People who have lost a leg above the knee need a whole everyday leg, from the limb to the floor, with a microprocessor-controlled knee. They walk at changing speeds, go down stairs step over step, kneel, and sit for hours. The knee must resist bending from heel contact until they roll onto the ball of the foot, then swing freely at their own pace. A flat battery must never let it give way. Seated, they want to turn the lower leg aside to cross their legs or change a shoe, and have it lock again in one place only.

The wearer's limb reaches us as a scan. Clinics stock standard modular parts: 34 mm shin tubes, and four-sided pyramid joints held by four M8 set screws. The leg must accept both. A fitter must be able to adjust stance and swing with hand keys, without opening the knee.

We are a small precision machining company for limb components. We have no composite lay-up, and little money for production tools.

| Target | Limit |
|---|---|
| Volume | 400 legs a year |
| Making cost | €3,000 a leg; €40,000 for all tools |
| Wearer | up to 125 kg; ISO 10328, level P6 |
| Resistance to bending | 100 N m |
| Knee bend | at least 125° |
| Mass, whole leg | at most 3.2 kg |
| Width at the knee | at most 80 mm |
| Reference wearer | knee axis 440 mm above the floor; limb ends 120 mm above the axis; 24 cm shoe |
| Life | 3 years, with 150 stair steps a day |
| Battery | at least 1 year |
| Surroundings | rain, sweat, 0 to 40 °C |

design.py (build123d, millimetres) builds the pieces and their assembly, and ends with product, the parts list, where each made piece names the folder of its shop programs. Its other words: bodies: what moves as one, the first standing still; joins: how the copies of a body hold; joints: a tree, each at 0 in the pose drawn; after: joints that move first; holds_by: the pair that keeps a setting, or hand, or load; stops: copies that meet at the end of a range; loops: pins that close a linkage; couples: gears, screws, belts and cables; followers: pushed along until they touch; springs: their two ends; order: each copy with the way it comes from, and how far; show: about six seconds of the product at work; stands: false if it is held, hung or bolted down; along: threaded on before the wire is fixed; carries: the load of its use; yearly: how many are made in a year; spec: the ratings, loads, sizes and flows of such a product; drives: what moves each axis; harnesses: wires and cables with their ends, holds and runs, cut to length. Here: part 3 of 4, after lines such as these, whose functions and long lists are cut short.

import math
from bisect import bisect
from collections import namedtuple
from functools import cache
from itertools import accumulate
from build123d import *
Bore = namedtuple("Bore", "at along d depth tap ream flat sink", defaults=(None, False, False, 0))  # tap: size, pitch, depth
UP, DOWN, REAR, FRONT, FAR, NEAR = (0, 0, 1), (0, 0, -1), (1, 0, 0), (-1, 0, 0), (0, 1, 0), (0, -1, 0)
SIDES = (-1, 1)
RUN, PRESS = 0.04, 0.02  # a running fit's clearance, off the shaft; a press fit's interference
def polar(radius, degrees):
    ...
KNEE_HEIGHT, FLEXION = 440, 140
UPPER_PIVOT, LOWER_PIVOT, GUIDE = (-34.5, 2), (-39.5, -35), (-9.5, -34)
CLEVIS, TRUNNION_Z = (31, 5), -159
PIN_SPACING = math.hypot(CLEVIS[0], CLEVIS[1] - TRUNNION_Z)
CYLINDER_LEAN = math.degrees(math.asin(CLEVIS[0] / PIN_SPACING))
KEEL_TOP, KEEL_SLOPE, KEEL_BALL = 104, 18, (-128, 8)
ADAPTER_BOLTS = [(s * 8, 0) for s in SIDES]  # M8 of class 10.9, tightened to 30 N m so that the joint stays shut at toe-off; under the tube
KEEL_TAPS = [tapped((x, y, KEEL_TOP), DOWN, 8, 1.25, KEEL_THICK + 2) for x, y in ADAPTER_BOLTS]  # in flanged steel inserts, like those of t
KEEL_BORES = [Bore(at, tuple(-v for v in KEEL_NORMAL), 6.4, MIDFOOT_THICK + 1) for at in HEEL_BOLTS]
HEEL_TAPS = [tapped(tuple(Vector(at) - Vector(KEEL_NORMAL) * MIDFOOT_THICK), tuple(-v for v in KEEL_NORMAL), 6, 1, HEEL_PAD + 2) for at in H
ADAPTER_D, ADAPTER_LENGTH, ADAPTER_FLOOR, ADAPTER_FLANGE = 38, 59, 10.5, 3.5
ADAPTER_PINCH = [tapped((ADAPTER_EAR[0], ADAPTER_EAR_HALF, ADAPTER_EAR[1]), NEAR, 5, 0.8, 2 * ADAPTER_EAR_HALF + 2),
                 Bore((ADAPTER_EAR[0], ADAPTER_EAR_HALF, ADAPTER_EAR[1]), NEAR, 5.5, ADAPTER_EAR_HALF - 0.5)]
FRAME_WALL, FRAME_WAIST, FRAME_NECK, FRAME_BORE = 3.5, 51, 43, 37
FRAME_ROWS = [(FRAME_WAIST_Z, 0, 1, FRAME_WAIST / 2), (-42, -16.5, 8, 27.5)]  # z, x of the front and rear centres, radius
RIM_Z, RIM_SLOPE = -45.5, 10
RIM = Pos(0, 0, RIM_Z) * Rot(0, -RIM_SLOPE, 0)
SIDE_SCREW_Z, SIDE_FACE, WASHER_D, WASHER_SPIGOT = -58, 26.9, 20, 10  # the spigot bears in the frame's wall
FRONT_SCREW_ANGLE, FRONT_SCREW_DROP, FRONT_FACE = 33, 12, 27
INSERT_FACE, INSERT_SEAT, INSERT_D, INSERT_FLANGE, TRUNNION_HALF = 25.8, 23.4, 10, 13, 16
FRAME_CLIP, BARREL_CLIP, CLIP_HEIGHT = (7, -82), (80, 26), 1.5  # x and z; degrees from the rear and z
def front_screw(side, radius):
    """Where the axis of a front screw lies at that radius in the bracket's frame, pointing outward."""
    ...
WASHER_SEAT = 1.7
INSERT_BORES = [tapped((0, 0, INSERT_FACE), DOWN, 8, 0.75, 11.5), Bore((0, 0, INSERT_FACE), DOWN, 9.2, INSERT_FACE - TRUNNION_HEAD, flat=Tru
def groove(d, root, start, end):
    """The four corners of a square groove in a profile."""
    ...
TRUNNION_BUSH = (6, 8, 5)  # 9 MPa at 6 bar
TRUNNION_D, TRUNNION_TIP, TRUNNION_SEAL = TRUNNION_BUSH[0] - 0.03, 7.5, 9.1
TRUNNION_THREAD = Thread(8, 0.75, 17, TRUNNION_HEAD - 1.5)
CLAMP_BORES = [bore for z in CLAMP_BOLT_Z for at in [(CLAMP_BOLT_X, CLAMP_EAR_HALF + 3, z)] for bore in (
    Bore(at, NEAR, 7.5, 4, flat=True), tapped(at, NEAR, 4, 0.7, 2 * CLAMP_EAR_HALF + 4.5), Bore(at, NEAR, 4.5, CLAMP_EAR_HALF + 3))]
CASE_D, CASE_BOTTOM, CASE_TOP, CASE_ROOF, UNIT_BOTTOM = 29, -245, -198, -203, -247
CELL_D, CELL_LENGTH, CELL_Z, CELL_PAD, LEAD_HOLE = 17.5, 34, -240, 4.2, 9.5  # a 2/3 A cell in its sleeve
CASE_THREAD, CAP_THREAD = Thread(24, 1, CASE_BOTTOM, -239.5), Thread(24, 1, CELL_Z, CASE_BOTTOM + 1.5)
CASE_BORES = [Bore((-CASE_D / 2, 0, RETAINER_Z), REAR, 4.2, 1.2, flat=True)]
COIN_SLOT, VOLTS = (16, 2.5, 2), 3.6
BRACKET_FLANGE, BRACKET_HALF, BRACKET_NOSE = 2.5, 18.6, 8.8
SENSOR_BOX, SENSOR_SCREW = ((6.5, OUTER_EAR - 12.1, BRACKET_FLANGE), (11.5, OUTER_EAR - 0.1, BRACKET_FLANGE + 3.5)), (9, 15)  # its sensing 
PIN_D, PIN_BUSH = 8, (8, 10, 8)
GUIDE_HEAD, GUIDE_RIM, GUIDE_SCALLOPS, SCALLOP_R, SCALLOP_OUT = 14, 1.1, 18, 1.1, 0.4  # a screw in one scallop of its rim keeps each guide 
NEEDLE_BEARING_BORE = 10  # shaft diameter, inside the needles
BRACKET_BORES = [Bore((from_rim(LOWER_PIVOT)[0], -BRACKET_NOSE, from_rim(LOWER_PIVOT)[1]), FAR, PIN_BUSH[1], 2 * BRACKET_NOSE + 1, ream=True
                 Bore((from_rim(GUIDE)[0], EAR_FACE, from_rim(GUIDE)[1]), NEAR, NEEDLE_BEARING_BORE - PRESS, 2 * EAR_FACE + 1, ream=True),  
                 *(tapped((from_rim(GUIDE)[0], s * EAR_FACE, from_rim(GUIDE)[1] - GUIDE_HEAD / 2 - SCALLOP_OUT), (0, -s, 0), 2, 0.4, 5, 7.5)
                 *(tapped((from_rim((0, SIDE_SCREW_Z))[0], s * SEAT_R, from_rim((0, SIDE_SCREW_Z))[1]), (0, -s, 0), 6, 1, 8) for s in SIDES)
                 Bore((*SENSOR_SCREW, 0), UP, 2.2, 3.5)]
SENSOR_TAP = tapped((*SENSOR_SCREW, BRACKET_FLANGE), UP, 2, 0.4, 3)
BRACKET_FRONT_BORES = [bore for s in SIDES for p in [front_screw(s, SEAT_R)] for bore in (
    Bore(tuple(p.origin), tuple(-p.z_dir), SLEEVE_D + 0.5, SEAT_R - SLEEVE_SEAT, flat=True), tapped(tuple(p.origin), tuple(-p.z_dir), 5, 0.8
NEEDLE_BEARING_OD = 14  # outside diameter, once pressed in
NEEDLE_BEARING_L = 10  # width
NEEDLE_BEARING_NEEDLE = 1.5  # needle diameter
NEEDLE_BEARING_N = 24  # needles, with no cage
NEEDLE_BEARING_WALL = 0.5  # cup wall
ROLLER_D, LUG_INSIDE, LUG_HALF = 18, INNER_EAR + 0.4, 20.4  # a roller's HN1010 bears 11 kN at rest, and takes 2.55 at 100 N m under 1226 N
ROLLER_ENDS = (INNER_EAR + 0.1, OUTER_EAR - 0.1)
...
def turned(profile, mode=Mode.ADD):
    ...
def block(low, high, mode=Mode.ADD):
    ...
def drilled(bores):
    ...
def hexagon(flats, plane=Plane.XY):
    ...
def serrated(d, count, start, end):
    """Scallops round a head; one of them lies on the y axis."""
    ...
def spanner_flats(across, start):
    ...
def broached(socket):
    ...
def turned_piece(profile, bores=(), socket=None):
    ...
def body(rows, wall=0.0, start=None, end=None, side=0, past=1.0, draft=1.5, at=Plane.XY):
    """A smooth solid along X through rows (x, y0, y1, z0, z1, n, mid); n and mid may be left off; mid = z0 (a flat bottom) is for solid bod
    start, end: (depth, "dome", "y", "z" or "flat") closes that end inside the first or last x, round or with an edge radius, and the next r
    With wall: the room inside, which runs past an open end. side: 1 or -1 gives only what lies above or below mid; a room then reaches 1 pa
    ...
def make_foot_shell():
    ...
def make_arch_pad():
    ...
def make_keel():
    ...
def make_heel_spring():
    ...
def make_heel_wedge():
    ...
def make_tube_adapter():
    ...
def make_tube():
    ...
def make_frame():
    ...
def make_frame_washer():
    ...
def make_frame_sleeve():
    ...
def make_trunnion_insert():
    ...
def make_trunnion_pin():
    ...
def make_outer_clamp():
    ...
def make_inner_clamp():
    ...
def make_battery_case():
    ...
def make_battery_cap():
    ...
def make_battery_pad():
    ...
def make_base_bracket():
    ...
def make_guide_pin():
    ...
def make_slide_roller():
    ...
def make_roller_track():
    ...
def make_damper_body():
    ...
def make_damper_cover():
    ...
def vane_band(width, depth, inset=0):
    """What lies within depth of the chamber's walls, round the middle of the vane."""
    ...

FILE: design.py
def make_vane_rotor():
    with BuildPart() as rotor:
        turned(ROTOR)
        with BuildSketch() as plan:
            Circle(HUB_R)
            Rectangle(CAVITY_R + 2, VANE_THICK, align=(Align.MIN, Align.CENTER))
            fillet(plan.vertices().filter_by_position(Axis.X, 5, HUB_R), 4.2)
        extrude(amount=FORK_HALF, both=True, mode=Mode.INTERSECT)
        add(vane_band(VANE_SLOT, VANE_SLOT_DEPTH), mode=Mode.SUBTRACT)
        broached(ROTOR_HEXAGON)
    return rotor.part


def make_vane_seal():
    with BuildPart() as seal:
        add(vane_band(*VANE_SEAL, RUN))
        fillet(seal.edges().group_by(Axis.X)[-1].sort_by(Axis.Z)[0], CAVITY_ROOT)
    return seal.part


def make_shaft_seal():
    return turned_piece(SHAFT_SEAL)


def make_vane_cord(length):
    with BuildPart() as cord:
        Cylinder(VANE_CORD / 2, length)
    return cord.part


def make_hub_cord():
    with BuildPart() as cord:
        Cylinder(HUB_CORD / 2, 2 * CAVITY_HALF + CORD_SPARE)
    return cord.part


def make_oil_compensator():
    with BuildPart() as foam:
        Box(*COMPENSATOR)
    return foam.part


def make_valve_seat():
    return turned_piece(VALVE_SEAT)


def make_valve_plunger():
    return turned_piece(PLUNGER)


def make_valve_gland():
    with BuildPart() as gland:
        turned(VALVE_GLAND)
        spanner_flats(GLAND_FLATS, 0)
        drilled(GLAND_BORES)
    return gland.part


def make_throttle_needle():
    return turned_piece(THROTTLE, socket=THROTTLE_SOCKET)


def make_check_screw():
    return turned_piece(CHECK_SCREW, socket=CHECK_SOCKET)


def make_extension_stop():
    with BuildPart() as stop:
        extrude(outline(STOP_PLAN, Plane.XY.offset(STOP_SEAT)), STOP_TOP - STOP_SEAT, dir=UP)
        with Locations(*((x, y, STOP_SEAT) for x, y in STOP_PEGS)):
            Cone(PEG_D / 2 - 0.1, PEG_D / 2, PEG_LENGTH, align=(Align.CENTER, Align.CENTER, Align.MAX))
    return stop.part


# ---- Thigh side of the knee


def plate_facet(side):
    (x, y, z), (i, j, k) = PLATE_FACET
    return Plane((x, side * y, z), z_dir=(i, side * j, k))


def stop_channel():
    """The room for the valve block and the extension stop, between the cheeks that carry the nose."""
    half, blend, corner = STOP_CHANNEL
    with BuildPart() as channel:
        extrude(outline([(-40, -half), (0, -half, corner), (0, half, corner), (-40, half)]), STOP_TOP, dir=UP)
        fillet(channel.edges().group_by(Axis.Z)[-1].sort_by(Axis.X)[1:], blend)
    return channel.part


def nose_cap():
    with BuildPart() as cap:
        extrude(outline(PLATE_NOSE, Plane.XZ), ARM_FACE, both=True)
        extrude(outline(NOSE_FRONT, Plane.YZ), 40, dir=FRONT, mode=Mode.INTERSECT)
    return cap.part


def make_knee_plate():
    with BuildPart() as plate:
        extrude(belt(REAR_ARM, Plane.XZ), REAR_ARM_HALF + REAR_ARM_BLEND, both=True)
        extrude(belt(PLATE_SIDE, Plane.XZ), ARM_FACE, both=True)
        extrude(outline(PLATE_NOSE, Plane.XZ), ARM_FACE, both=True)
        extrude(outline(PLATE_FRONT, Plane.YZ), 50, both=True, mode=Mode.INTERSECT)
        add(nose_cap())
        extrude(outline([(-ARM_R, -FORK_HALF), *FORK_ROOM[1:3], (-ARM_R, FORK_HALF)], Plane.ZY), 40, dir=REAR, mode=Mode.SUBTRACT)
        extrude(belt(REAR_ARM, Plane.XZ), REAR_ARM_HALF, both=True)
        revolve(outline(FORK_ROOM, Plane.ZY), Axis.Y, mode=Mode.SUBTRACT)
        add(stop_channel(), mode=Mode.SUBTRACT)
        for side in SIDES:
            notch = [(PLATE_REAR, side * REAR_ARM_HALF, REAR_ARM_BLEND), (40, side * REAR_ARM_HALF), (40, side * FORK_HALF), (PLATE_REAR, side * FORK_HALF, REAR_ARM_BLEND)]
            extrude(outline(notch), PLATE_TOP, dir=UP, mode=Mode.SUBTRACT)
            split(bisect_by=plate_facet(side), keep=Keep.BOTTOM)
            with Locations(Plane((0, side * ARM_FACE, 0), z_dir=(0, side, 0))):
                Cone(ARM_R - 0.3, ARM_R - 0.3 - (BOSS_FACE - ARM_FACE), BOSS_FACE - ARM_FACE, align=(Align.CENTER, Align.CENTER, Align.MIN))
        with BuildSketch(Plane.YZ.offset(CLEVIS_FLOOR)):
            SlotOverall(2 * CLEVIS_TOP, 2 * CLEVIS_HALF, rotation=90)
        extrude(amount=20, mode=Mode.SUBTRACT)
        with Locations((PYRAMID_X, 0, 0)):
            add(turned_piece(DOME))
        with BuildSketch(Plane((PYRAMID_X, 0, PYRAMID_SEAT))):
            RectangleRounded(PYRAMID_SHANK[0], *PYRAMID_SHANK)
        extrude(amount=UNIT_TOP - PYRAMID_SEAT, mode=Mode.SUBTRACT)
        drilled(PLATE_BORES)
        extrude(hexagon(PLATE_HEXAGON.flats, Plane.ZX), BOSS_FACE, both=True, mode=Mode.SUBTRACT)
    return plate.part


def make_knee_shaft():
    with BuildPart() as shaft:
        extrude(hexagon(SHAFT_FLATS), SHAFT_HALF, both=True)
        turned(KNEE_SHAFT, Mode.INTERSECT)
        drilled(SHAFT_BORES)
    return shaft.part


def make_axis_cap():
    with BuildPart() as cap:
        block((-CAP_D, -CAP_D, BOSS_FACE), (CAP_D, CAP_D, CAP_FACE))
        extrude(hexagon(CAP_FLATS + 2 * PRESS, Plane.XY.offset(FORK_HALF)), BOSS_FACE - FORK_HALF, dir=UP)
        turned(AXIS_CAP, Mode.INTERSECT)
        serrated(CAP_D, CAP_SCALLOPS, BOSS_FACE, CAP_FACE)
        broached(CAP_HEXAGON)
    return cap.part


def make_axis_screw():
    return turned_piece(AXIS_SCREW, socket=AXIS_SOCKET)


def make_clevis_bolt():
    return turned_piece(CLEVIS_BOLT, socket=CLEVIS_SOCKET)


def make_pyramid():
    with BuildPart() as pyramid:
        with BuildSketch(Plane.XY.offset(PYRAMID_SEAT)):
            RectangleRounded(PYRAMID_SHANK[0] - RUN, PYRAMID_SHANK[0] - RUN, PYRAMID_SHANK[1])
        extrude(amount=UNIT_TOP - PYRAMID_SEAT)
        block((-DOME_D, -DOME_D, 0), (DOME_D, DOME_D, PYRAMID_SEAT))
        turned(PYRAMID, Mode.INTERSECT)
        for angle in (0, 90, 180, 270):
            extrude(outline(PYRAMID_SIDE, Plane.XZ.rotated((0, 0, angle))), PYRAMID_FLANGE, both=True, mode=Mode.SUBTRACT)
    return pyramid.part

# ---- Sensing linkage


def make_front_link():
    with BuildPart() as link:
        with BuildSketch(Plane.XZ) as side:
            add(belt(LINK_SIDE))
            add(outline(LINK_HEAD))
            fillet(side.vertices().sort_by_distance((LINK_BACK, LINK_TAB))[0], LINK_ROOT)
        extrude(amount=LINK_HALF, both=True)
        extrude(outline(LINK_FACE, Plane.YZ), 60, dir=FRONT, mode=Mode.INTERSECT)
        extrude(outline(LINK_WINDOW, Plane.YZ), 60, dir=FRONT, mode=Mode.SUBTRACT)
        extrude(outline(LINK_FORK, Plane.YZ), 60, dir=FRONT, mode=Mode.SUBTRACT)
        drilled(LINK_BORES + CAP_LOCKS)
    return link.part


def make_upper_pin():
    return turned_piece(*link_pin(LINK_HALF))


def make_lower_pin():
    return turned_piece(*link_pin(LINK_FOOT_HALF))


def make_link_cap():
    with BuildPart() as cap:
        turned(LINK_CAP)
        serrated(LINK_CAP_D, GUIDE_SCALLOPS, 0, LINK_CAP_TOP)
        drilled(LINK_CAP_BORES)
    return cap.part


def make_sensitivity_plug():
    return turned_piece(SENSITIVITY_PLUG, socket=PLUG_SOCKET)


@cache
def cover_form(wall=0):
    return body(COVER_ROWS, wall, side=1, at=COVER_PLANE)


def cover_room():
    """The hollow of the front cover, less the two pads that bear on the link."""
    with BuildPart() as room:
        add(cover_form(COVER_WALL))
        for side in SIDES:
            with BuildSketch(Plane((COVER_SCREW[0] + COVER_PAD / 2, side * (LINK_HALF + 5.15), COVER_SCREW[1]), x_dir=UP, z_dir=FRONT)):
                Rectangle(COVER_PAD, 10)
            extrude(amount=20, taper=-0.6, mode=Mode.SUBTRACT)
    return room.part


def make_front_cover():
    with BuildPart() as cover:
        add(cover_form())
        add(cover_room(), mode=Mode.SUBTRACT)
        with BuildSketch(Plane.YZ.offset(LINK_FRONT)):
            with Locations((0, COVER_KEY_SLOT[0])):
                SlotOverall(*COVER_KEY_SLOT[1:], rotation=90)
        extrude(amount=-15, mode=Mode.SUBTRACT)
        drilled(COVER_KEY_HOLES + COVER_SCREW_BORES)
    return cover.part


# ---- Air cylinder


def make_barrel():
    return turned_piece(BARREL)


def make_cylinder_base():
    with BuildPart() as base:
        turned(CYLINDER_BASE)
        block((BOARD_X, -20, MOTOR_FACE), (20, 20, BASE_FLANGE), Mode.SUBTRACT)
        extrude(outline(BOARD_RELIEF, Plane.YZ.offset(RELIEF_X)), 5, dir=REAR, mode=Mode.SUBTRACT)
        block((-20, TRUNNION_HALF, MOTOR_FACE), (20, 20, BASE_FLATS), Mode.SUBTRACT)
        block((-20, -20, MOTOR_FACE), (20, -TRUNNION_HALF, BASE_FLATS), Mode.SUBTRACT)
        drilled(BASE_BORES)
        for side in SIDES:
            revolve(outline([(d / 2, side * y, *edge) for d, y, *edge in TRUNNION_LEAD_IN]), Axis.Y, mode=Mode.SUBTRACT)
    return base.part


def make_cylinder_head():
    with BuildPart() as head:
        with Locations((HEAD_SHIFT, 0, HEAD_BEAD)):  # set back, to clear the bracket at full bend
            Cylinder(HEAD_D / 2, HEAD_TOP - HEAD_BEAD, align=(Align.CENTER, Align.CENTER, Align.MIN))
        fillet(head.edges().sort_by(Axis.Z)[-1], HEAD_EDGE)
        block((-20, -20, HEAD_FOOT), (20, 20, HEAD_BEAD))
        block((-11, -11, HEAD_TOP), (11, 11, HEAD_BOSS))
        turned(CYLINDER_HEAD, Mode.INTERSECT)
        drilled(HEAD_BORES)
    return head.part


def make_lock_ring():
    with BuildPart() as ring:
        turned(LOCK_RING)
        serrated(LOCK_RING_D, LOCK_RING_NOTCHES, LOCK_RING_THREAD.end, BARREL_FOOT)
    return ring.part


def make_piston():
    with BuildPart() as piston:
        turned(PISTON)
        turned(groove(PISTON_SPIGOT, SPRING_ROOM, PISTON_UNDER, SPRING_TOP), Mode.SUBTRACT)
        drilled(PISTON_BORES)
    return piston.part


def make_ball_retainer():
    with BuildPart() as retainer:  # one slot takes the driver, the other lets air past the ball
        turned(BALL_RETAINER)
        drilled(RETAINER_BORES)
        with Locations((0, 0, BALL_THREAD.start), (0, 0, BALL_THREAD.end)):
            Box(BALL_THREAD.d, RETAINER_SLOT[0], 2 * RETAINER_SLOT[1], mode=Mode.SUBTRACT)
    return retainer.part


def make_piston_rod():
    return turned_piece(PISTON_ROD, ROD_BORES)


def make_lock_nut():
    with BuildPart() as nut:
        extrude(hexagon(LOCK_NUT_FLATS), LOCK_NUT, dir=UP)
        turned(ROD_NUT, Mode.INTERSECT)
        drilled(ROD_NUT_BORES)
    return nut.part


def make_rod_eye():
    with BuildPart() as eye:
        extrude(belt(EYE_SIDE, Plane.XZ), EYE_HALF, both=True)
        drilled(EYE_BORES)
    return eye.part


def make_standpipe():
    return turned_piece(STANDPIPE)


def make_air_needle():
    with BuildPart() as needle:
        turned(AIR_NEEDLE)
        y, z = NEEDLE_PIN  # the flat that the pin lies across
        block((-3, y - 1.05, z - 1.1 - NEEDLE_TRAVEL), (3, 4, z + 1 + NEEDLE_TRAVEL), Mode.SUBTRACT)
        drilled(AIR_NEEDLE_BORES)
    return needle.part


def make_cushion_needle():
    return turned_piece(CUSHION_NEEDLE, socket=CUSHION_SOCKET)


def make_control_board():
    with BuildPart() as board:
        extrude(outline(BOARD_OUTLINE), BOARD_THICK, dir=UP)
        with Locations(*BOARD_SCREWS):
            Hole(1.1)
    return board.part


# ---- Rotator and socket


def dog_way(z):
    """The slot that the dog slides in."""
    with BuildSketch(Plane.XY.offset(z)) as sketch:
        with Locations(polar(DOG_R - BUTTON_TRAVEL / 2, BUTTON_ANGLE)):
            RectangleRounded(DOG_THICK + BUTTON_TRAVEL + RUN, DOG_WIDTH, 1.55, rotation=BUTTON_ANGLE)
    return sketch.sketch


def make_rotator_body():
    with BuildPart() as rotator:
        turned(ROTATOR_BODY)
        extrude(dog_way(DOG_FLOOR), RECEIVER_TOP - DOG_FLOOR, dir=UP, mode=Mode.SUBTRACT)
        drilled(ROTATOR_BORES + SET_SCREW_BORES)
    return rotator.part


def make_rotator_head():
    with BuildPart() as head:
        turned(ROTATOR_HEAD)
        extrude(dog_way(RECEIVER_TOP), DOG_ROOM - RECEIVER_TOP, dir=UP, mode=Mode.SUBTRACT)
        drilled(ROTATOR_HEAD_BORES)
    return head.part


def make_rotator_washer():
    return turned_piece(groove(*ROTATOR_WASHER))


def make_rotator_nut():
    with BuildPart() as nut:
        turned(ROTATOR_NUT)
        spanner_flats(NUT_FLATS, ROTATOR_TOP)
        drilled(NUT_BORES)
    return nut.part


def make_rotator_button():
    return turned_piece(BUTTON)


def make_rotator_dog():
    with BuildPart() as dog:
        with BuildSketch(Plane.XY.offset(DOG_FLOOR + 0.1)) as plan:
            Rectangle(DOG_THICK, DOG_WIDTH - RUN)
            chamfer(plan.vertices(), 0.95)
        extrude(amount=DOG_ROOM - DOG_FLOOR - 0.3)
        block((-DOG_THICK, -BUTTON_NECK / 2, DOG_FLOOR), (DOG_THICK, BUTTON_NECK / 2, BUTTON_Z + BUTTON_NECK / 2), Mode.SUBTRACT)
    return dog.part


def make_socket_plate():
    return turned_piece(SOCKET_PLATE, SOCKET_PLATE_BORES)


def make_socket_anchor():
    return turned_piece(ANCHOR, ANCHOR_BORES)


def make_end_pad():
    return turned_piece(END_PAD)


def socket_room():
    with BuildPart() as room:
        add(body(SOCKET_ROWS, SOCKET_WALL, draft=0, at=SOCKET_PLANE))
        turned(SOCKET_BOWL, Mode.INTERSECT)
    return room.part


def make_socket():
    with BuildPart() as socket:
        add(body(SOCKET_ROWS, draft=0, at=SOCKET_PLANE))
        with BuildSketch(Plane(VALVE_PORT.at, z_dir=VALVE_PORT.along)):
            Circle(VALVE_BOSS[0] / 2)
        extrude(amount=VALVE_BOSS[1])
        add(socket_room(), mode=Mode.SUBTRACT)
        extrude(outline(SOCKET_BRIM, Plane.YZ), 150, both=True, mode=Mode.SUBTRACT)
        drilled([VALVE_PORT, *(Bore((x, y, 0), UP, 5.6, SOCKET_FLOOR + 1) for x, y in SOCKET_SCREWS)])
    return socket.part


# ---- Springs


def coil(wire, outer, coils, free, fitted):
    return turned_piece([(outer - 2 * wire, 0), (outer, 0), (outer, fitted), (outer - 2 * wire, fitted)])


def make_return_spring():
    return coil(*RETURN_SPRING)


def make_link_spring():
    return coil(*LINK_SPRING)


def make_valve_spring():
    return coil(*VALVE_SPRING)


def make_check_spring():
    return coil(*CHECK_SPRING)


def make_button_spring():
    return coil(*BUTTON_SPRING)


# ---- Bought parts

KEYS = {2: 1.5, 2.5: 1.5, 3: 2, 4: 2.5, 5: 3, 6: 4}


def screw(d, length, head, key, depth):
    with BuildPart() as part:
        turned([(0, -length), (d, -length, -min(0.12 * d, 0.6)), *head])
        extrude(hexagon(key, Plane.XY.offset(head[-1][1])), depth, dir=DOWN, mode=Mode.SUBTRACT)
    return part.part


def make_cap_screw(d, length):
    across, key = {2: (3.8, 1.5), 4: (7, 3), 5: (8.5, 4), 6: (10, 5), 8: (13, 6)}[d]  # ISO 4762
    return screw(d, length, [(d, 0), (across, 0), (across, d, -0.08 * d), (0, d)], key, 0.55 * d)


def make_button_screw(d, length):
    across, high = {2.5: (4.7, 1.3), 5: (9.5, 2.75), 6: (10.5, 3.3)}[d]  # ISO 7380
    return screw(d, length, [(d, 0), (across, 0), (across, 0.15 * high), (0.85 * d, high, 0, 0.6 * across), (0, high)], KEYS[d], 0.6 * high)


def make_countersunk_screw(d, length):
    return screw(d, length, [(d, -0.62 * d), (2.24 * d, 0), (0, 0)], KEYS[d], 0.4 * d)  # ISO 10642


def make_set_screw(d, length):
    return screw(d, length, [(d, 0, -0.06 * d), (0, 0)], d / 2, min(0.4 * length, 0.58 * d))  # ISO 4026


def make_dowel(d, length):
    return turned_piece([(0, 0), (d, 0, -0.2), (d, length, -0.2), (0, length)])


def make_o_ring(bore, cord):
    with BuildPart() as ring:
        Torus((bore + cord) / 2, cord / 2)
    return ring.part


def make_ball(d):
    with BuildPart() as ball:
        Sphere(d / 2)
    return ball.part


def make_bush(bore, outside, length):
    return turned_piece([(bore, 0, -0.2), (outside, 0, -0.3), (outside, length, -0.3), (bore, length, -0.2)])


def make_ring(bore, outside, length):
    return turned_piece(groove(bore, outside, 0, length))


def make_needle_bearing_cup():
    with BuildPart() as cup:
        Cylinder(NEEDLE_BEARING_OD / 2, NEEDLE_BEARING_L)
        fillet(cup.edges().filter_by(GeomType.CIRCLE), 0.8 * NEEDLE_BEARING_WALL)  # drawn and rolled over
        Cylinder(NEEDLE_BEARING_OD / 2 - NEEDLE_BEARING_WALL, NEEDLE_BEARING_L - 2 * NEEDLE_BEARING_WALL, mode=Mode.SUBTRACT)
        Cylinder(NEEDLE_BEARING_BORE / 2 + 0.2 * NEEDLE_BEARING_NEEDLE, NEEDLE_BEARING_L, mode=Mode.SUBTRACT)  # the lips keep the needles in
    return Pos(0, 0, NEEDLE_BEARING_L / 2) * cup.part


def make_needle_bearing_needles():
    middle, room = (NEEDLE_BEARING_BORE + NEEDLE_BEARING_NEEDLE) / 2, NEEDLE_BEARING_L - 2 * NEEDLE_BEARING_WALL
    with BuildPart() as needles:
        Cylinder(middle + 0.2 * NEEDLE_BEARING_NEEDLE, room - 0.2)  # the needles lie side by side in grease, as one ring
        Cylinder(middle - 0.2 * NEEDLE_BEARING_NEEDLE, room, mode=Mode.SUBTRACT)
        with PolarLocations(middle, NEEDLE_BEARING_N):
            Cylinder(NEEDLE_BEARING_NEEDLE / 2 - 0.01, room - 0.4)
    return Pos(0, 0, NEEDLE_BEARING_L / 2) * needles.part


def make_lip_seal(bore, width, double=False):
    """A U-cup as fitted, about its middle, with its lips toward -z, or toward both ends."""
    lips = [(0, 0.2), (0.15, 0), (0.35, 0), (0.5, 1), (0.65, 0), (0.85, 0), (1, 0.2)]  # share of the section, depth from the end
    heel = [(share, width - depth) for share, depth in lips[::-1]] if double else [(0.95, width), (0.05, width)]
    return turned_piece([(bore + 2 * LIP_SECTION * share, z - width / 2) for share, z in [*lips, (0.92, width / 2), *heel, (0.08, width / 2)]])


def make_cushion_seal():
    """A floating ring as fitted: a cone centres it on the boss and leads that to its lip."""
    bore, outside, width = CUSHION_SEAL
    return turned_piece([(bore + 2, 0), (outside, 0, -0.2), (outside, width, -0.5), (bore + 0.8, width), (bore, 3.4), (bore, 2.6)])


def make_suction_valve():
    return turned_piece([(0, -8), (VALVE_PORT.d - 0.3, -8, -0.5), (VALVE_PORT.d - 0.3, 0), (24, 0), (24, 3, 1), (10, 3), (10, 5.5, 1), (0, 5.5)])


def make_stepper():
    with BuildPart() as motor:
        turned([(0, -MOTOR_LENGTH - 3), (8, -MOTOR_LENGTH - 3, -0.5), (8, -MOTOR_LENGTH), (MOTOR_D, -MOTOR_LENGTH, 1), (MOTOR_D, 0), (0, 0)])
        extrude(belt([(0, -MOTOR_EARS, 2.8), (1, 0, 8), (0, MOTOR_EARS, 2.8), (-1, 0, 8)]), MOTOR_FLANGE, dir=DOWN)
        drilled([Bore((0, 0, 0), DOWN, 3.05, MOTOR_LENGTH, flat=True), *(Bore((0, s * MOTOR_EARS, 0), DOWN, 2.2, 1) for s in SIDES)])
    return motor.part


def make_stepper_screw():
    return turned_piece([(0, -MOTOR_LENGTH), (3, -MOTOR_LENGTH), (3, 0), (LEAD_SCREW.d, 0), (LEAD_SCREW.d, MOTOR_SCREW, -0.3), (0, MOTOR_SCREW)])


def make_sensor():
    with BuildPart() as sensor:
        block(*SENSOR_BOX)
        fillet(sensor.edges().filter_by(Axis.Z), 0.8)
        drilled([SENSOR_TAP])
    return sensor.part


def make_lead_clip():
    with BuildPart() as clip:
        with BuildSketch():
            Circle(CLIP_HEIGHT - 0.1)
            with Locations((0, CLIP_HEIGHT - 0.3)):
                Rectangle(5, 0.6)
            Circle(0.9, mode=Mode.SUBTRACT)
            Rectangle(0.6, 2, align=(Align.CENTER, Align.MAX), mode=Mode.SUBTRACT)
        extrude(amount=2.5, both=True)
    return clip.part


def make_cell():
    return turned_piece([(0, 0), (CELL_D, 0, 0.8), (CELL_D, CELL_LENGTH, 0.8), (0, CELL_LENGTH)])


# ---- Places

KNEE = Pos(0, 0, KNEE_HEIGHT)
BRACKET = KNEE * RIM
CYLINDER = KNEE * Pos(0, 0, TRUNNION_Z) * Rot(0, CYLINDER_LEAN, 0)
BOARD = CYLINDER * Plane((BOARD_X, 0, 0), x_dir=FAR, z_dir=REAR).location
MOTOR = CYLINDER * Pos(NEEDLE_X, 0, MOTOR_FACE)
ROTATOR = KNEE * Pos(PYRAMID_X, 0, DOME_CENTRE) * Rot(0, ALIGNMENT, 0)
SOCKET = ROTATOR * Pos(SOCKET_SHIFT, 0, 0)
PUSH = ROTATOR * Plane((0, 0, BUTTON_Z), x_dir=UP, z_dir=BUTTON_WAY).location
SLIDE = KNEE * Plane.XZ.location * SLOT
VANE = KNEE * Plane.XZ.location * Rot(0, 0, VANE_AT)
VALVE = KNEE * Plane((SEAT_FACE, 0, VALVE_Z), x_dir=FAR, z_dir=FRONT).location


def across(place, side, y=0):
    """On a cross axis of the knee, y from the middle, with z pointing outward on that side."""
    return KNEE * Plane((place[0], side * y, place[1]), x_dir=REAR, z_dir=(0, side, 0)).location


def into(bore, sunk=0):
    """In the mouth of a hole, with z pointing out of it."""
    return Plane(Vector(bore.at) + Vector(bore.along) * sunk, z_dir=-Vector(bore.along)).location


def on_wall(x, z):
    """The eye of a clip on the inside of the frame's far wall, with y toward the wall."""
    (z0, _, rear0, radius0), (z1, _, rear1, radius1) = FRAME_ROWS
    share = (z - z0) / (z1 - z0)
    rear, radius = rear0 + share * (rear1 - rear0), radius0 + share * (radius1 - radius0) - FRAME_WALL - CLIP_HEIGHT - 0.2
    return KNEE * Pos(rear, 0, z) * Rot(0, 0, -math.degrees(math.asin((x - rear) / radius))) * Pos(0, radius, 0)


def on_flank(number, length):
    """A set screw of the receiver, driven in until its flat point bears on the pyramid."""
    mouth = Plane(ROTATOR * into(SET_SCREW_BORES[number]))
    flank = Plane(KNEE * Pos(PYRAMID_X, 0, PYRAMID_FOOT) * Rot(0, 0, 90 * number) * Pos(PYRAMID_NECK / 2, 0, 0) * Rot(0, 90 + PYRAMID_FLANK, 0))
    square = mouth.z_dir.dot(flank.z_dir)
    travel = ((mouth.origin - flank.origin).dot(flank.z_dir) - 3.4 * math.sqrt(1 - square ** 2)) / square
    return mouth.location * Pos(0, 0, length - travel)


CLIPS = [on_wall(*FRAME_CLIP), CYLINDER * Rot(0, 0, BARREL_CLIP[0] + 90) * Pos(0, -BARREL_D / 2 - CLIP_HEIGHT, BARREL_CLIP[1])]
KEYED = Rot(0, 0, 30)  # the hexagons stand on a corner

if __name__ == "__main__":
    assembly = Compound(children=[
        Pos() * make_foot_shell(),  # Foot shell-1
        Pos() * make_arch_pad(),  # Arch pad-1
        Pos() * make_keel(),  # Keel-1
        Pos() * make_heel_spring(),  # Heel spring-1
        Pos() * make_heel_wedge(),  # Heel wedge-1
        *[into(bore) * make_button_screw(6, 16) for bore in KEEL_BORES],  # Heel bolt
        Pos(0, 0, KEEL_TOP) * make_tube_adapter(),  # Tube adapter-1
        *[Pos(x, y, KEEL_TOP + ADAPTER_FLOOR) * make_cap_screw(8, 20) for x, y in ADAPTER_BOLTS],  # Adapter bolt
        Pos(0, 0, KEEL_TOP) * into(ADAPTER_PINCH[0]) * make_cap_screw(5, 16),  # Pinch bolt-1
        Pos(0, 0, KEEL_TOP + ADAPTER_FLOOR) * make_tube(),  # Tube-1
        KNEE * make_frame(),  # Frame-1
        *[place * make_lead_clip() for place in CLIPS],  # Lead clip
        KNEE * make_inner_clamp(),  # Inner clamp-1
        KNEE * make_outer_clamp(),  # Outer clamp-1

        *[KNEE * into(bore, bore.depth) * make_cap_screw(4, 16) for bore in CLAMP_BORES[::3]],  # Clamp bolt
        KNEE * into(CASE_BORES[0], CASE_BORES[0].depth - 8) * make_set_screw(4, 8),  # Retaining screw-1
        KNEE * make_battery_case(),  # Battery case-1
        KNEE * make_battery_cap(),  # Battery cap-1
        KNEE * Pos(0, 0, CASE_ROOF - CELL_PAD) * make_battery_pad(),  # Battery pad-1
        KNEE * Pos(0, 0, CELL_Z) * make_cell(),  # Battery-1
        *[across((0, TRUNNION_Z), s) * make_trunnion_insert() for s in SIDES],  # Trunnion insert
        *[across((0, TRUNNION_Z), s) * make_trunnion_pin() for s in SIDES],  # Trunnion pin
        *[across((0, TRUNNION_Z), s, TRUNNION_SEAL) * make_o_ring(4.2, 1) for s in SIDES],  # Trunnion O-ring
        *[across((0, TRUNNION_Z), s, TRUNNION_HALF - TRUNNION_BUSH[2]) * make_bush(*TRUNNION_BUSH) for s in SIDES],  # Trunnion bush
        BRACKET * make_base_bracket(),  # Base bracket-1
        *[across((0, SIDE_SCREW_Z), s, SIDE_FACE) * make_frame_washer() for s in SIDES],  # Frame washer
        *[across((0, SIDE_SCREW_Z), s, SIDE_FACE + WASHER_SEAT) * make_button_screw(6, 10) for s in SIDES],  # Side screw
        *[BRACKET * front_screw(s, 0).location * make_frame_sleeve() for s in SIDES],  # Frame sleeve
        *[BRACKET * front_screw(s, FRONT_FACE).location * make_button_screw(5, 8) for s in SIDES],  # Front screw
        BRACKET * make_sensor(),  # Proximity sensor-1
        BRACKET * Pos(*SENSOR_SCREW, 0) * Rot(180, 0, 0) * make_cap_screw(2, 5),  # Sensor screw-1
        *[across(GUIDE, s) * Rot(0, 0, -s * RIM_SLOPE) * make_guide_pin() for s in SIDES],  # Guide pin
        *[BRACKET * into(bore, -GUIDE_RIM) * make_cap_screw(2, 5) for bore in BRACKET_BORES[2:4]],  # Lock screw
        *[across(GUIDE, s) * make_slide_roller() for s in SIDES],  # Slide roller
        *[across(GUIDE, s, ROLLER_ENDS[0]) * make_needle_bearing_cup() for s in SIDES],  # Needle cup
        *[across(GUIDE, s, ROLLER_ENDS[0]) * make_needle_bearing_needles() for s in SIDES],  # Needle cage
        *[SLIDE * Pos(0, flank * (SLOT_WIDTH + TRACK[1]) / 2, -s * (LUG_INSIDE + LUG_HALF) / 2) * make_roller_track() for flank in SIDES for s in SIDES],  # Roller track
        *[across(LOWER_PIVOT, s, BRACKET_NOSE - 8.3) * make_bush(*PIN_BUSH) for s in SIDES],  # Lower bush
        KNEE * make_front_link(),  # Front link-1
        *[across(at, s, half + RUN) * make_ring(PIN_D + 0.05, 14, 0.15) for at, half in ((UPPER_PIVOT, NOSE_HALF), (LOWER_PIVOT, BRACKET_NOSE)) for s in SIDES],  # Link shim
        across(UPPER_PIVOT, 1) * make_upper_pin(),  # Upper link pin-1
        across(LOWER_PIVOT, 1) * make_lower_pin(),  # Lower link pin-1
        *[across(at, s, half + PIN_PROUD) * make_link_cap() for at, half in ((UPPER_PIVOT, LINK_HALF), (LOWER_PIVOT, LINK_FOOT_HALF)) for s in SIDES],  # Link cap
        *[KNEE * into(bore) * make_set_screw(2, 4) for bore in CAP_LOCKS],  # Cap lock screw
        *[KNEE * into(bore, PLUG_END - LINK_FRONT) * make_sensitivity_plug() for bore in LINK_BORES[3:5]],  # Sensitivity plug
        *[KNEE * into(bore, SPRING_FLOOR - LINK_FRONT) * make_link_spring() for bore in LINK_BORES[3:5]],  # Link spring
        VALVE * Pos(0, 0, PLUNGER_LENGTH + 6) * make_set_screw(5, 6),  # Tappet screw-1
        KNEE * make_front_cover(),  # Front cover-1
        *[across(COVER_SCREW, s, COVER_SCREW_FACE) * make_button_screw(2.5, 8) for s in SIDES],  # Cover screw
        KNEE * make_damper_body(),  # Damper body-1
        across((0, 0), -1) * make_damper_cover(),  # Damper cover-1
        across((0, 0), -1, COVER_SEAL) * make_o_ring(40, 1.5),  # Cover O-ring-1
        *[across((0, 0), s, BUSH_SEAT) * make_bush(*JOURNAL_BUSH) for s in SIDES],  # Journal bush
        *[across((0, 0), s) * make_shaft_seal() for s in SIDES],  # Shaft seal
        *[across((0, 0), s, SEAL_FLOOR - SEAL_GLAND[1] / 2) * make_o_ring(17, 1.5) for s in SIDES],  # Shaft O-ring
        *[across((0, 0), s, THRUST_SEAT) * make_ring(THRUST_WASHER[0] + 0.1, *THRUST_WASHER[1:]) for s in SIDES],  # Thrust washer
        *[across(UPPER_PIVOT, s, NOSE_HALF - 8.3) * make_bush(*PIN_BUSH) for s in SIDES],  # Upper bush
        VALVE * make_valve_seat(),  # Valve seat-1
        VALVE * make_valve_plunger(),  # Valve plunger-1
        VALVE * Pos(0, 0, PLUNGER_SEAL) * make_o_ring(3.2, 1),  # Plunger O-ring-1
        VALVE * Pos(0, 0, SEAT_FACE - VALVE_SPRING_SEAT) * make_valve_spring(),  # Valve spring-1
        VALVE * Pos(0, 0, SEAT_FACE - BLOCK_FRONT) * make_valve_gland(),  # Valve gland-1
        VALVE * Pos(0, 0, SEAT_FACE - BLOCK_FRONT - 0.75) * make_o_ring(8.5, 1),  # Gland O-ring-1
        KNEE * into(THROTTLE_BORES[2]) * make_throttle_needle(),  # Throttle needle-1
        KNEE * into(THROTTLE_BORES[2], -9) * make_o_ring(3.5, 1),  # Throttle O-ring-1
        KNEE * into(THROTTLE_STOP, THROTTLE_PIN[1] + 0.1) * make_dowel(*THROTTLE_PIN),  # Throttle stop pin-1
        KNEE * Pos(CHECK_X, CHECK_BALL_Y, CHECK_Z) * make_ball(CHECK_BALL),  # Oil check ball-1
        across((CHECK_X, CHECK_Z), 1, CHECK_SPRING_END) * make_check_spring(),  # Check spring-1
        across((CHECK_X, CHECK_Z), -1, -CHECK_SPRING_END) * make_check_screw(),  # Check screw-1
        *[KNEE * into(bore, 0.1) * make_set_screw(4, 4) for bore in OIL_PORTS],  # Oil port screw
        KNEE * into(HIGH_PORT, HIGH_PORT.depth) * make_dowel(PORT_PLUG, PORT_PLUG),  # Expansion plug-1
        KNEE * Plane.XZ.location * Pos(*polar(HUB_R + 1.3, HUB_CORD_AT)) * make_hub_cord(),  # Hub cord-1
        KNEE * Plane.XZ.location * Rot(0, 0, CAVITY_FROM) * Pos(HUB_R + 0.8 + COMPENSATOR[0] / 2, -COMPENSATOR[1] / 2, 3.8) * make_oil_compensator(),  # Oil compensator-1
        KNEE * make_extension_stop(),  # Extension stop-1
        VANE * make_vane_rotor(),  # Vane rotor-1
        VANE * make_vane_seal(),  # Vane seal-1
        VANE * Pos(CAVITY_R - CORD_DEPTH, 0, 0) * make_vane_cord(TIP_CORD),  # Vane cord-1
        *[VANE * Pos(HUB_R + SIDE_CORD / 2 - 0.2, 0, s * (CAVITY_HALF - CORD_DEPTH)) * Rot(0, 90, 0) * make_vane_cord(SIDE_CORD) for s in (1, -1)],  # Side cord
        KNEE * make_knee_plate(),  # Knee plate-1
        across((0, 0), 1) * KEYED * make_knee_shaft(),  # Knee shaft-1
        *[across((0, 0), s) * KEYED * make_axis_cap() for s in SIDES],  # Axis cap
        *[across((0, 0), s) * make_axis_screw() for s in SIDES],  # Axis screw
        across(CLEVIS, 1) * make_clevis_bolt(),  # Clevis bolt-1
        KNEE * Pos(PYRAMID_X, 0, 0) * make_pyramid(),  # Pyramid-1
        CYLINDER * make_barrel(),  # Cylinder barrel-1
        CYLINDER * make_cylinder_base(),  # Cylinder base-1
        CYLINDER * make_cylinder_head(),  # Cylinder head-1
        CYLINDER * make_lock_ring(),  # Barrel lock ring-1
        CYLINDER * Pos(0, 0, HEAD_SEAL) * make_o_ring(30, 1.5),  # Barrel O-ring-1
        CYLINDER * Pos(0, 0, BASE_SEAL) * make_o_ring(27, 1.5),  # Base O-ring-1
        CYLINDER * Pos(0, 0, HEAD_BOSS - 8.2) * make_bush(*PIN_BUSH),  # Rod bush-1
        CYLINDER * Pos(0, 0, ROD_SEAL_Z) * make_lip_seal(ROD_D, 2),  # Rod seal-1
        CYLINDER * Pos(0, 0, CUSHION_SEAL_Z) * make_cushion_seal(),  # Cushion seal-1
        CYLINDER * Pos(CUSHION_X, 0, CUSHION_SEAT) * make_cushion_needle(),  # Cushion needle-1
        CYLINDER * Pos(CUSHION_X, 0, CUSHION_SEAT + 5.5) * make_o_ring(2.8, 1),  # Cushion needle O-ring-1
        *[CYLINDER * into(bore, 0.2) * make_set_screw(3, 4) for bore in (BASE_BORES[4], HEAD_BORES[2])],  # Air port screw
        CYLINDER * make_standpipe(),  # Standpipe-1
        CYLINDER * Pos(0, 0, SPRING_SEAT) * make_return_spring(),  # Return spring-1
        CYLINDER * Pos(NEEDLE_X, 0, 0) * make_air_needle(),  # Air needle-1
        CYLINDER * Pos(NEEDLE_X, 0, 5.3) * make_o_ring(4.2, 1),  # Needle O-ring-1
        CYLINDER * into(BASE_BORES[5], 14.1) * make_dowel(2, 14),  # Needle pin-1
        MOTOR * make_stepper(),  # Stepping motor-1
        MOTOR * make_stepper_screw(),  # Motor lead screw-1
        *[MOTOR * Pos(0, s * MOTOR_EARS, -MOTOR_FLANGE) * Rot(180, 0, 0) * make_cap_screw(2, 5) for s in SIDES],  # Motor screw
        BOARD * make_control_board(),  # Control board-1
        *[BOARD * Pos(x, y, BOARD_THICK) * make_cap_screw(2, 5) for x, y in BOARD_SCREWS],  # Board screw
        CYLINDER * make_piston(),  # Piston-1
        CYLINDER * Pos(0, 0, PISTON_SEAL) * make_lip_seal(BORE_D - 2 * LIP_SECTION, 3, double=True),  # Piston seal-1
        CYLINDER * Pos(0, 0, PIPE_SEAL + PIPE_GLAND[1] / 2) * make_o_ring(2.8, 1.9),  # Pipe O-ring-1
        CYLINDER * Pos(0, 0, PIPE_SEAL + PIPE_GLAND[1]) * make_ring(*PIPE_WASHER),  # Pipe washer-1
        CYLINDER * Pos(AIR_CHECK_X, 0, AIR_CHECK_SEAT - math.sqrt(AIR_BALL ** 2 - AIR_CHECK_PORT ** 2) / 2) * make_ball(AIR_BALL),  # Air check ball-1
        CYLINDER * into(PISTON_BORES[3], 0.6) * make_ball_retainer(),  # Ball retainer-1
        CYLINDER * make_piston_rod(),  # Piston rod-1
        CYLINDER * Pos(0, 0, ROD_HOLLOW - MAGNET_LENGTH) * make_dowel(4, MAGNET_LENGTH),  # Magnet-1
        CYLINDER * Pos(0, 0, PIN_SPACING - EYE_SHANK - LOCK_NUT) * KEYED * make_lock_nut(),  # Rod nut-1
        CYLINDER * Pos(0, 0, PIN_SPACING) * make_rod_eye(),  # Rod eye-1
        across(CLEVIS, 1, -EYE_BUSH[2] / 2) * make_bush(*EYE_BUSH),  # Eye bush-1
        ROTATOR * make_rotator_body(),  # Rotator body-1
        on_flank(0, 16) * make_set_screw(8, 16),  # Rear alignment screw-1
        *[on_flank(number, 12) * make_set_screw(8, 12) for number in (1, 2, 3)],  # Alignment screw
        PUSH * make_rotator_button(),  # Rotator button-1
        PUSH * Pos(0, 0, BUTTON_FLOOR) * make_button_spring(),  # Button spring-1
        ROTATOR * Rot(0, 0, BUTTON_ANGLE) * Pos(DOG_R, 0, 0) * make_rotator_dog(),  # Rotator dog-1
        ROTATOR * make_rotator_head(),  # Rotator head-1
        ROTATOR * make_rotator_washer(),  # Rotator washer-1
        ROTATOR * make_rotator_nut(),  # Rotator nut-1
        SOCKET * make_socket_plate(),  # Socket plate-1
        *[ROTATOR * Pos(x, y, SOCKET_FOOT - 0.2) * make_countersunk_screw(4, 14) for x, y in ROTATOR_SCREWS],  # Plate screw
        SOCKET * Pos(0, 0, SOCKET_FOOT) * make_socket(),  # Socket-1
        SOCKET * Pos(0, 0, SOCKET_FOOT + SOCKET_FLOOR) * make_socket_anchor(),  # Socket anchor-1
        *[SOCKET * Pos(x, y, SOCKET_FOOT + SOCKET_FLOOR + ANCHOR_THICK) * make_countersunk_screw(5, 25) for x, y in SOCKET_SCREWS],  # Socket screw
        SOCKET * Pos(0, 0, SOCKET_FOOT + SOCKET_FLOOR + ANCHOR_THICK) * make_end_pad(),  # End pad-1
        SOCKET * Pos(0, 0, SOCKET_FOOT) * into(VALVE_PORT) * make_suction_valve(),  # Suction valve-1
    ])


# ---- The product


def at(place, x=0, y=0, z=0):
    return list((place * Pos(x, y, z)).position)


def way(place, direction=UP):
    return list(Vector(at(place, *direction)) - place.position)


def on_axis(place, y=0):
    return at(KNEE, place[0], y, place[1])


def copies(*names):
    """Copies by their pieces' names; a name that ends in a count stands for that many."""
    return [f"{piece}-{k + 1}" for name in names for piece, _, count in [name.partition(" x")] for k in range(int(count or 1))]


def threads(male=(), female=(), bores=(), axis=UP):
    ends = lambda t: {"d": t.d, "pitch": t.pitch, "from": list(Vector(axis) * t.start), "to": list(Vector(axis) * t.end)}
    return [*({"male": True, **ends(t)} for t in male), *({"male": False, **ends(t)} for t in female),
            *({"male": False, "d": b.tap[0], "pitch": b.tap[1], "from": list(b.at), "to": list(Vector(b.at) + Vector(b.along) * b.tap[2])} for b in bores if b.tap)]


def put(name, direction=None, travel=30, **more):
    names = [name] if name[0] == "@" or name[-2] == "-" else copies(name)
    return {"put": names, **({"from": list(direction), "travel": travel} if direction else {}), **more}


def from_both_sides(name, travel=30, first=1):
    return [put(f"{name}-{first}", NEAR, travel), put(f"{name}-{first + 1}", FAR, travel)]


def group(name, *steps):
    return {"group": name, "steps": list(steps)}


def stride(seconds, knee=0, link=0, needle=0, button=0, rotator=0):
    return {"move": {"knee": knee, "sensing link": link, "air needle": needle, "button": button, "rotator": rotator}, "seconds": seconds}


THROTTLE_SHUT, CUSHION_SHUT = 288, 180  # degrees from the usual setting to the seat
THROTTLE_OPEN = -360 * THROTTLE_OUT / THROTTLE_THREAD.pitch
TOE_LOAD, HANGING = 2.8, 1.5  # how far the link swings as the wearer rolls over the toes, and under the weight of the hanging shin
ALLOY, ALUMINIUM, STAINLESS, STEEL, BRASS = "aluminium 7075-T6", "aluminium 6061-T6", "stainless steel 303", "alloy steel 42CrMo4", "brass C360"
HARD = "stainless steel 420"
BLACK, BLUE, CLEAR = "#1b1c1e anodised aluminium", "#14677f anodised aluminium", "anodised aluminium"
MADE = {
    "Foot shell": ("foam", "#f2d8c2 plastic"),
    "Arch pad": ("foam", "#f2d8c2 plastic"),
    "Heel wedge": ("rubber NR", "grey rubber"),
    "Tube adapter": ("stainless steel 304", "#a9aaa7 stainless steel"),
    "Tube": (ALLOY, "#aebbb7 anodised aluminium"),
    "Frame": ("aluminium A356", "#14343b paint"),
    "Inner clamp": (ALUMINIUM, BLACK),
    "Outer clamp": (ALLOY, BLACK),
    "Battery case": ("acetal (POM)", "black plastic", threads(female=[CASE_THREAD])),
    "Battery cap": ("acetal (POM)", "black plastic", threads([CAP_THREAD])),
    "Battery pad": ("foam", "grey rubber"),
    "Trunnion insert": (BRASS, "brass", threads(bores=INSERT_BORES)),
    "Trunnion pin": (STEEL, "blackened steel", threads([TRUNNION_THREAD])),
    "Base bracket": (ALLOY, BLACK, threads(bores=BRACKET_BORES + BRACKET_FRONT_BORES)),
    "Frame washer": (STAINLESS, "stainless steel"),
    "Frame sleeve": (STAINLESS, "stainless steel"),
    "Guide pin": ("bearing steel 100Cr6", "nickel steel"),
    "Slide roller": (HARD, "stainless steel"),
    "Roller track": (HARD, "stainless steel"),
    "Front link": (ALLOY, BLACK, threads(bores=LINK_BORES)),
    "Upper link pin": (HARD, "stainless steel", threads(bores=link_pin(LINK_HALF)[1])),
    "Lower link pin": (HARD, "stainless steel", threads(bores=link_pin(LINK_FOOT_HALF)[1])),
    "Link cap": (STAINLESS, "stainless steel", threads([LINK_CAP_THREAD])),
    "Sensitivity plug": (STAINLESS, "stainless steel", threads([PLUG_THREAD])),
    "Front cover": ("ABS", "#3c4542 plastic"),
    "Damper body": (ALLOY, BLUE, threads(female=[COVER_THREAD], bores=DAMPER_BORES + THROTTLE_BORES, axis=NEAR)),
    "Damper cover": (ALLOY, BLUE, threads([COVER_THREAD])),
    "Valve seat": (HARD, "stainless steel"),
    "Valve plunger": (HARD, "stainless steel"),
    "Valve gland": (BRASS, "brass", threads([GLAND_THREAD])),
    "Throttle needle": (STAINLESS, "stainless steel", threads([THROTTLE_THREAD])),
    "Check screw": (STAINLESS, "stainless steel", threads([CHECK_THREAD])),
    "Extension stop": ("TPU", "black rubber"),
    "Vane rotor": (STEEL, "steel"),
    "Vane seal": ("PTFE", "white plastic"),
    "Shaft seal": ("PTFE", "white plastic"),
    "Vane cord": ("rubber NBR", "black rubber"),
    "Side cord": ("rubber NBR", "black rubber"),
    "Hub cord": ("TPU", "black rubber"),
    "Oil compensator": ("foam", "black rubber"),
    "Knee plate": (ALLOY, BLACK, threads(bores=PLATE_BORES)),
    "Knee shaft": (STEEL, "blackened steel", threads(bores=SHAFT_BORES)),
    "Axis cap": (STEEL, "blackened steel"),
    "Axis screw": (STAINLESS, "stainless steel", threads([AXIS_THREAD])),
    "Clevis bolt": (STAINLESS, "stainless steel", threads([CLEVIS_THREAD])),
    "Pyramid": (HARD, "stainless steel"),
    "Cylinder barrel": (ALUMINIUM, CLEAR, threads(female=BARREL_THREADS)),
    "Cylinder base": (ALUMINIUM, CLEAR, threads([BASE_THREAD], bores=BASE_BORES)),
    "Cylinder head": (ALUMINIUM, CLEAR, threads([HEAD_THREAD], bores=HEAD_BORES)),
    "Barrel lock ring": (ALUMINIUM, CLEAR, threads(female=[LOCK_RING_THREAD])),
    "Cushion needle": (STAINLESS, "stainless steel", threads([CUSHION_THREAD])),
    "Standpipe": ("stainless steel 304", "stainless steel"),
    "Air needle": (BRASS, "brass", threads(bores=AIR_NEEDLE_BORES)),
    "Control board": ("FR4", "green plastic"),
    "Piston": (ALUMINIUM, CLEAR, threads(bores=PISTON_BORES)),
    "Ball retainer": (BRASS, "brass", threads([BALL_THREAD])),
    "Piston rod": (STAINLESS, "polished stainless steel", threads(ROD_THREADS)),
    "Rod nut": (STAINLESS, "stainless steel", threads(bores=ROD_NUT_BORES)),
    "Rod eye": (STAINLESS, "stainless steel", threads(bores=EYE_BORES)),
    "Rotator body": (STEEL, "blackened steel", threads([POST_THREAD])),
    "Rotator nut": (STEEL, "blackened steel", threads(bores=NUT_BORES)),
    "Rotator dog": (STEEL, "blackened steel"),
    "Rotator button": (STEEL, "blackened steel"),
    "Rotator head": (STEEL, "#b2b2b0 nickel steel"),
    "Rotator washer": ("phosphor bronze", "bronze"),
    "Socket plate": (ALLOY, CLEAR),
    "Socket": ("PA12", "#141617 gloss paint"),
    "Socket anchor": (ALUMINIUM, CLEAR),
    "End pad": ("silicone", "grey rubber"),
    **{name + " spring": ("spring steel", "steel") for name in ("Return", "Link", "Valve", "Check", "Button")}}
STANDARD = {
    "Heel bolt": "ISO7380 M6x16", "Adapter bolt": "ISO4762 M8x20", "Pinch bolt": "ISO4762 M5x16", "Clamp bolt": "ISO4762 M4x16", "Retaining screw": "ISO4026 M4x8",
    "Front screw": "ISO7380 M5x8", "Tappet screw": "ISO4026 M5x6", "Cap lock screw": "ISO4026 M2x4",
    "Lock screw": "ISO4762 M2x5", "Oil port screw": "ISO4026 M4x4", "Air port screw": "ISO4026 M3x4", "Motor screw": "ISO4762 M2x5", "Board screw": "ISO4762 M2x5",
    "Cover screw": "ISO7380 M2.5x8", "Plate screw": "ISO10642 M4x14", "Socket screw": "ISO10642 M5x25",
    "Needle pin": "ISO2338 2x14", "Throttle stop pin": "ISO2338 2x16", "Oil check ball": "BALL 3", "Air check ball": "BALL 2.5", "Magnet": "MAGNET 4x10",
    "Trunnion O-ring": "ORING 4.2x1", "Cover O-ring": "ORING 40x1.5", "Plunger O-ring": "ORING 3.2x1", "Gland O-ring": "ORING 8.5x1", "Throttle O-ring": "ORING 3.5x1",
    "Barrel O-ring": "ORING 30x1.5", "Cushion needle O-ring": "ORING 2.8x1", "Needle O-ring": "ORING 4.2x1", "Pipe O-ring": "ORING 2.8x1.9",
    "Base O-ring": "ORING 27x1.5", "Shaft O-ring": "ORING 17x1.5"}
BUSHES = {"Lower bush": (PIN_BUSH, 1.7), "Upper bush": (PIN_BUSH, 1.7), "Rod bush": (PIN_BUSH, 1.7), "Journal bush": (JOURNAL_BUSH, 3.2), "Eye bush": (EYE_BUSH, 1.3),
          "Trunnion bush": (TRUNNION_BUSH, 0.8)}
LIP_SEALS = {"Rod seal": ("8 x 11 x 2", 0.1), "Piston seal": ("27 x 30 x 3, double-acting", 0.4)}
LOCKED = {"Damper body": ["Damper cover", "Valve gland", "Oil port screw x3", "Check screw"], "Cylinder base": ["Motor screw x2", "Barrel lock ring"],
          "Cylinder barrel": ["Cylinder base", "Cylinder head"],
          "Piston": ["Ball retainer", "Piston rod"], "Knee plate": ["Clevis bolt"], "Knee shaft": ["Axis screw x2"], "Front link": ["Tappet screw", "Cap lock screw x4"],
          "Base bracket": ["Lock screw x2", "Side screw x2", "Front screw x2"], "Keel": ["Adapter bolt x2"], "Heel spring": ["Heel bolt x2"],
          "Rotator body": ["Rotator nut", "Rear alignment screw", "Alignment screw x3"], "Rotator head": ["Plate screw x4"], "Socket plate": ["Socket screw x4"]}
STEPPER = f"PM stepper motor 20 mm with M{LEAD_SCREW.d} lead screw, bipolar, {VOLTS} V, {COIL_OHMS} ohm, 18 degrees, 2 mN m"

OUT, BACK, OIL_BALL = way(CYLINDER), way(CYLINDER, DOWN), at(KNEE, CHECK_X, CHECK_BALL_Y, CHECK_Z)

product = {
    "name": "Above-knee prosthesis with hydraulic and pneumatic microprocessor knee",
    "yearly": 400,
    "pieces": {
        **{name: {"folder": name.lower().replace(" ", "_"), **dict(zip(("material", "finish", "threads"), row))} for name, row in MADE.items()},
        **{name: {"bought": size} for name, size in STANDARD.items()},
        **{name: {"bought": f"carbon spring foot for prostheses, size 24, for 125 kg: {leaf} with M{taps[0].tap[0]} inserts", "material": "carbon fibre and epoxy laminate", "finish": "#26292a plastic",
                  "grams": grams, "threads": threads(bores=taps)} for name, leaf, grams, taps in (("Keel", "keel", 156, KEEL_TAPS), ("Heel spring", "heel leaf", 67, HEEL_TAPS))},
        **{name: {"bought": size, "finish": "stainless steel"}
           for name, size in (("Side screw", "ISO7380 M6x10"), ("Sensor screw", "ISO4762 M2x5"), ("Alignment screw", "ISO4026 M8x12"), ("Rear alignment screw", "ISO4026 M8x16"))},
        **{name: {"bought": "wrapped composite bush {} x {} x {}".format(*size), "material": "mild steel strip with sintered bronze and PTFE lining",
                  "finish": "tin-plated steel", "grams": grams} for name, (size, grams) in BUSHES.items()},
        "Link shim": {"bought": "shim washer DIN 988 8 x 14 x 0.15", "material": "stainless steel", "finish": "stainless steel", "grams": 0.12},
        "Expansion plug": {"bought": "ball expansion sealing plug 4 x 4, 450 bar", "material": "stainless steel", "finish": "stainless steel", "grams": 0.35},
        **{name: {"bought": "full complement drawn cup needle bearing HN1010, 10 x 14 x 10, static rating 11 kN", "material": material, "finish": "bright steel", "grams": grams}
           for name, material, grams in (("Needle cup", "case-hardened sheet steel", 2), ("Needle cage", "bearing steel 100Cr6", 2.8))},
        "Thrust washer": {"bought": "composite thrust washer {} x {} x {}".format(*THRUST_WASHER), "material": "mild steel strip with sintered bronze and PTFE lining",
                          "finish": "tin-plated steel", "grams": 6},
        "Pipe washer": {"bought": "small washer ISO 7092 M3, {} x {} x {}".format(*PIPE_WASHER), "material": "stainless steel", "finish": "stainless steel", "grams": 0.08},
        "Cushion seal": {"bought": "self-centring pneumatic cushioning seal {} x {} x {}".format(*CUSHION_SEAL), "material": "rubber NBR", "finish": "black rubber", "grams": 1},
        **{name: {"bought": "low-friction pneumatic lip seal " + size, "material": "rubber NBR", "finish": "black rubber", "grams": grams} for name, (size, grams) in LIP_SEALS.items()},
        "Suction valve": {"bought": "one-way expulsion valve for suction sockets, with release button, for an 18 mm hole", "material": "ABS",
                          "finish": "black plastic", "grams": 5},
        "Stepping motor": {"bought": STEPPER, "material": "steel", "finish": "zinc steel", "grams": 23},
        "Motor lead screw": {"bought": STEPPER, "material": "stainless steel", "finish": "stainless steel", "grams": 1.2, "threads": threads([LEAD_SCREW])},
        "Proximity sensor": {"bought": "magnetic proximity sensor, TMR latch 0.5 mT, 1.8 to 5.5 V, 1.5 uA, potted 12 x 5 x 3.5 with M2 insert and JST SH socket, "
                                       "element 1.5 inside one corner, sensing at 45 degrees through that corner",
                             "material": "PBT with brass insert", "finish": "black plastic", "grams": 0.6, "threads": threads(bores=[SENSOR_TAP])},
        "Lead clip": {"bought": "self-adhesive wire clip for 1.8 mm", "material": "PA6", "finish": "black plastic", "grams": 0.05},
        "Battery": {"bought": "lithium primary battery ER17335, 3.6 V, 2.1 Ah, not rechargeable, with PTC protection and JST SH socket", "material": "steel",
                    "finish": "purple plastic", "grams": 19}},
    "bodies": {
        "shin": copies("Frame"),
        "link": copies("Front link", "Upper link pin", "Lower link pin", "Link cap x4", "Cap lock screw x4", "Link shim x4", "Tappet screw", "Front cover", "Cover screw x2"),
        "damper": copies("Damper body", "Damper cover", "Cover O-ring", "Journal bush x2", "Shaft seal x2", "Shaft O-ring x2", "Thrust washer x2", "Upper bush x2", "Valve seat",
                         "Valve gland", "Gland O-ring", "Check spring", "Check screw", "Oil port screw x3", "Expansion plug", "Hub cord", "Oil compensator", "Roller track x4",
                         "Valve spring", "Throttle stop pin", "Extension stop", "Link spring x2"),
        "throttle": copies("Throttle needle", "Throttle O-ring"),
        **{f"plug {k}": [f"Sensitivity plug-{k}"] for k in (1, 2)},
        "cushion needle": copies("Cushion needle", "Cushion needle O-ring"),
        "plunger": copies("Valve plunger", "Plunger O-ring"),
        "thigh": copies("Knee plate", "Vane rotor", "Vane seal", "Vane cord", "Side cord x2", "Knee shaft", "Axis cap x2", "Axis screw x2", "Clevis bolt", "Pyramid",
                        "Rotator body", "Rear alignment screw", "Alignment screw x3", "Button spring", "Rotator washer", "Rotator nut"),
        "button": copies("Rotator button", "Rotator dog"),
        "socket": copies("Socket", "Rotator head", "Socket plate", "Plate screw x4", "Socket anchor", "Socket screw x4", "End pad", "Suction valve"),
        "cylinder": copies("Cylinder barrel", "Cylinder base", "Cylinder head", "Barrel lock ring", "Barrel O-ring", "Base O-ring", "Rod bush", "Rod seal", "Cushion seal",
                           "Air port screw x2", "Standpipe", "Return spring", "Needle pin", "Stepping motor", "Motor screw x2",
                           "Trunnion bush x2", "Control board", "Board screw x2") + ["Lead clip-2"],
        "rod": copies("Piston rod", "Piston", "Piston seal", "Pipe O-ring", "Pipe washer", "Ball retainer", "Magnet", "Rod nut", "Rod eye", "Eye bush"),
        "oil ball": copies("Oil check ball"),
        "air ball": copies("Air check ball"),
        "needle": copies("Air needle", "Needle O-ring"),
        "motor rotor": copies("Motor lead screw")},
    "joins": [
        ["Tube-1", "Tube adapter-1", "clamp"], ["Tube-1", "Inner clamp-1", "clamp"], ["Frame-1", "Outer clamp-1", "clamp"],
        ["Heel wedge-1", "Heel spring-1", "glue"], ["Extension stop-1", "Damper body-1", "glue"],  # contact adhesive: both peel off to be changed
        ["Arch pad-1", "Foot shell-1", "glue"], ["Standpipe-1", "Cylinder base-1", "glue"], ["Magnet-1", "Piston rod-1", "glue"],
        ["Lead clip-1", "Frame-1", "glue"], ["Lead clip-2", "Cylinder barrel-1", "glue"],
        *([name, "Damper body-1", "glue"] for name in copies("Roller track x4", "Oil compensator")),
        ["Suction valve-1", "Socket-1", "glue"], ["Socket anchor-1", "Socket-1", "glue"], ["End pad-1", "Socket anchor-1", "glue"],  # airtight, in silicone sealant
        ["Rotator dog-1", "Rotator button-1", "glue"], ["Pyramid-1", "Knee plate-1", "glue"],  # retaining compound
        *([name, host + "-1", "glue"] for host, names in LOCKED.items() for name in copies(*names)),  # screwed in with thread locker or sealant, and can be undone
        *([f"Trunnion pin-{k}", f"Trunnion insert-{k}", "glue"] for k in (1, 2)),  # thread locker
        *([name, f"{pin} link pin-1", "glue"] for name, pin in zip(copies("Link cap x4"), ("Upper", "Upper", "Lower", "Lower"))),  # thread locker
        ["Air port screw-1", "Cylinder base-1", "glue"], ["Air port screw-2", "Cylinder head-1", "glue"],  # thread sealant
        ["Expansion plug-1", "Damper body-1", "press"],  # its ball is driven in and spreads its ribbed sleeve
        *([f"Needle cup-{k}", f"Slide roller-{k}", "press"] for k in (1, 2)), ["Valve seat-1", "Damper body-1", "press"],
        *([name, "Frame-1", "press"] for name in copies("Trunnion insert x2")),
        *([name, host, "press"] for name in copies("Axis cap x2") for host in copies("Knee shaft", "Knee plate")),
        *([name, "Base bracket-1", "press"] for name in copies("Lower bush x2", "Guide pin x2")),
        *([name, "Damper body-1", "press"] for name in copies("Upper bush x2", "Throttle stop pin")),
        ["Journal bush-1", "Damper cover-1", "press"], ["Journal bush-2", "Damper body-1", "press"], ["Rod bush-1", "Cylinder head-1", "press"],
        ["Eye bush-1", "Rod eye-1", "press"], *([name, "Cylinder base-1", "press"] for name in copies("Needle pin", "Trunnion bush x2"))],
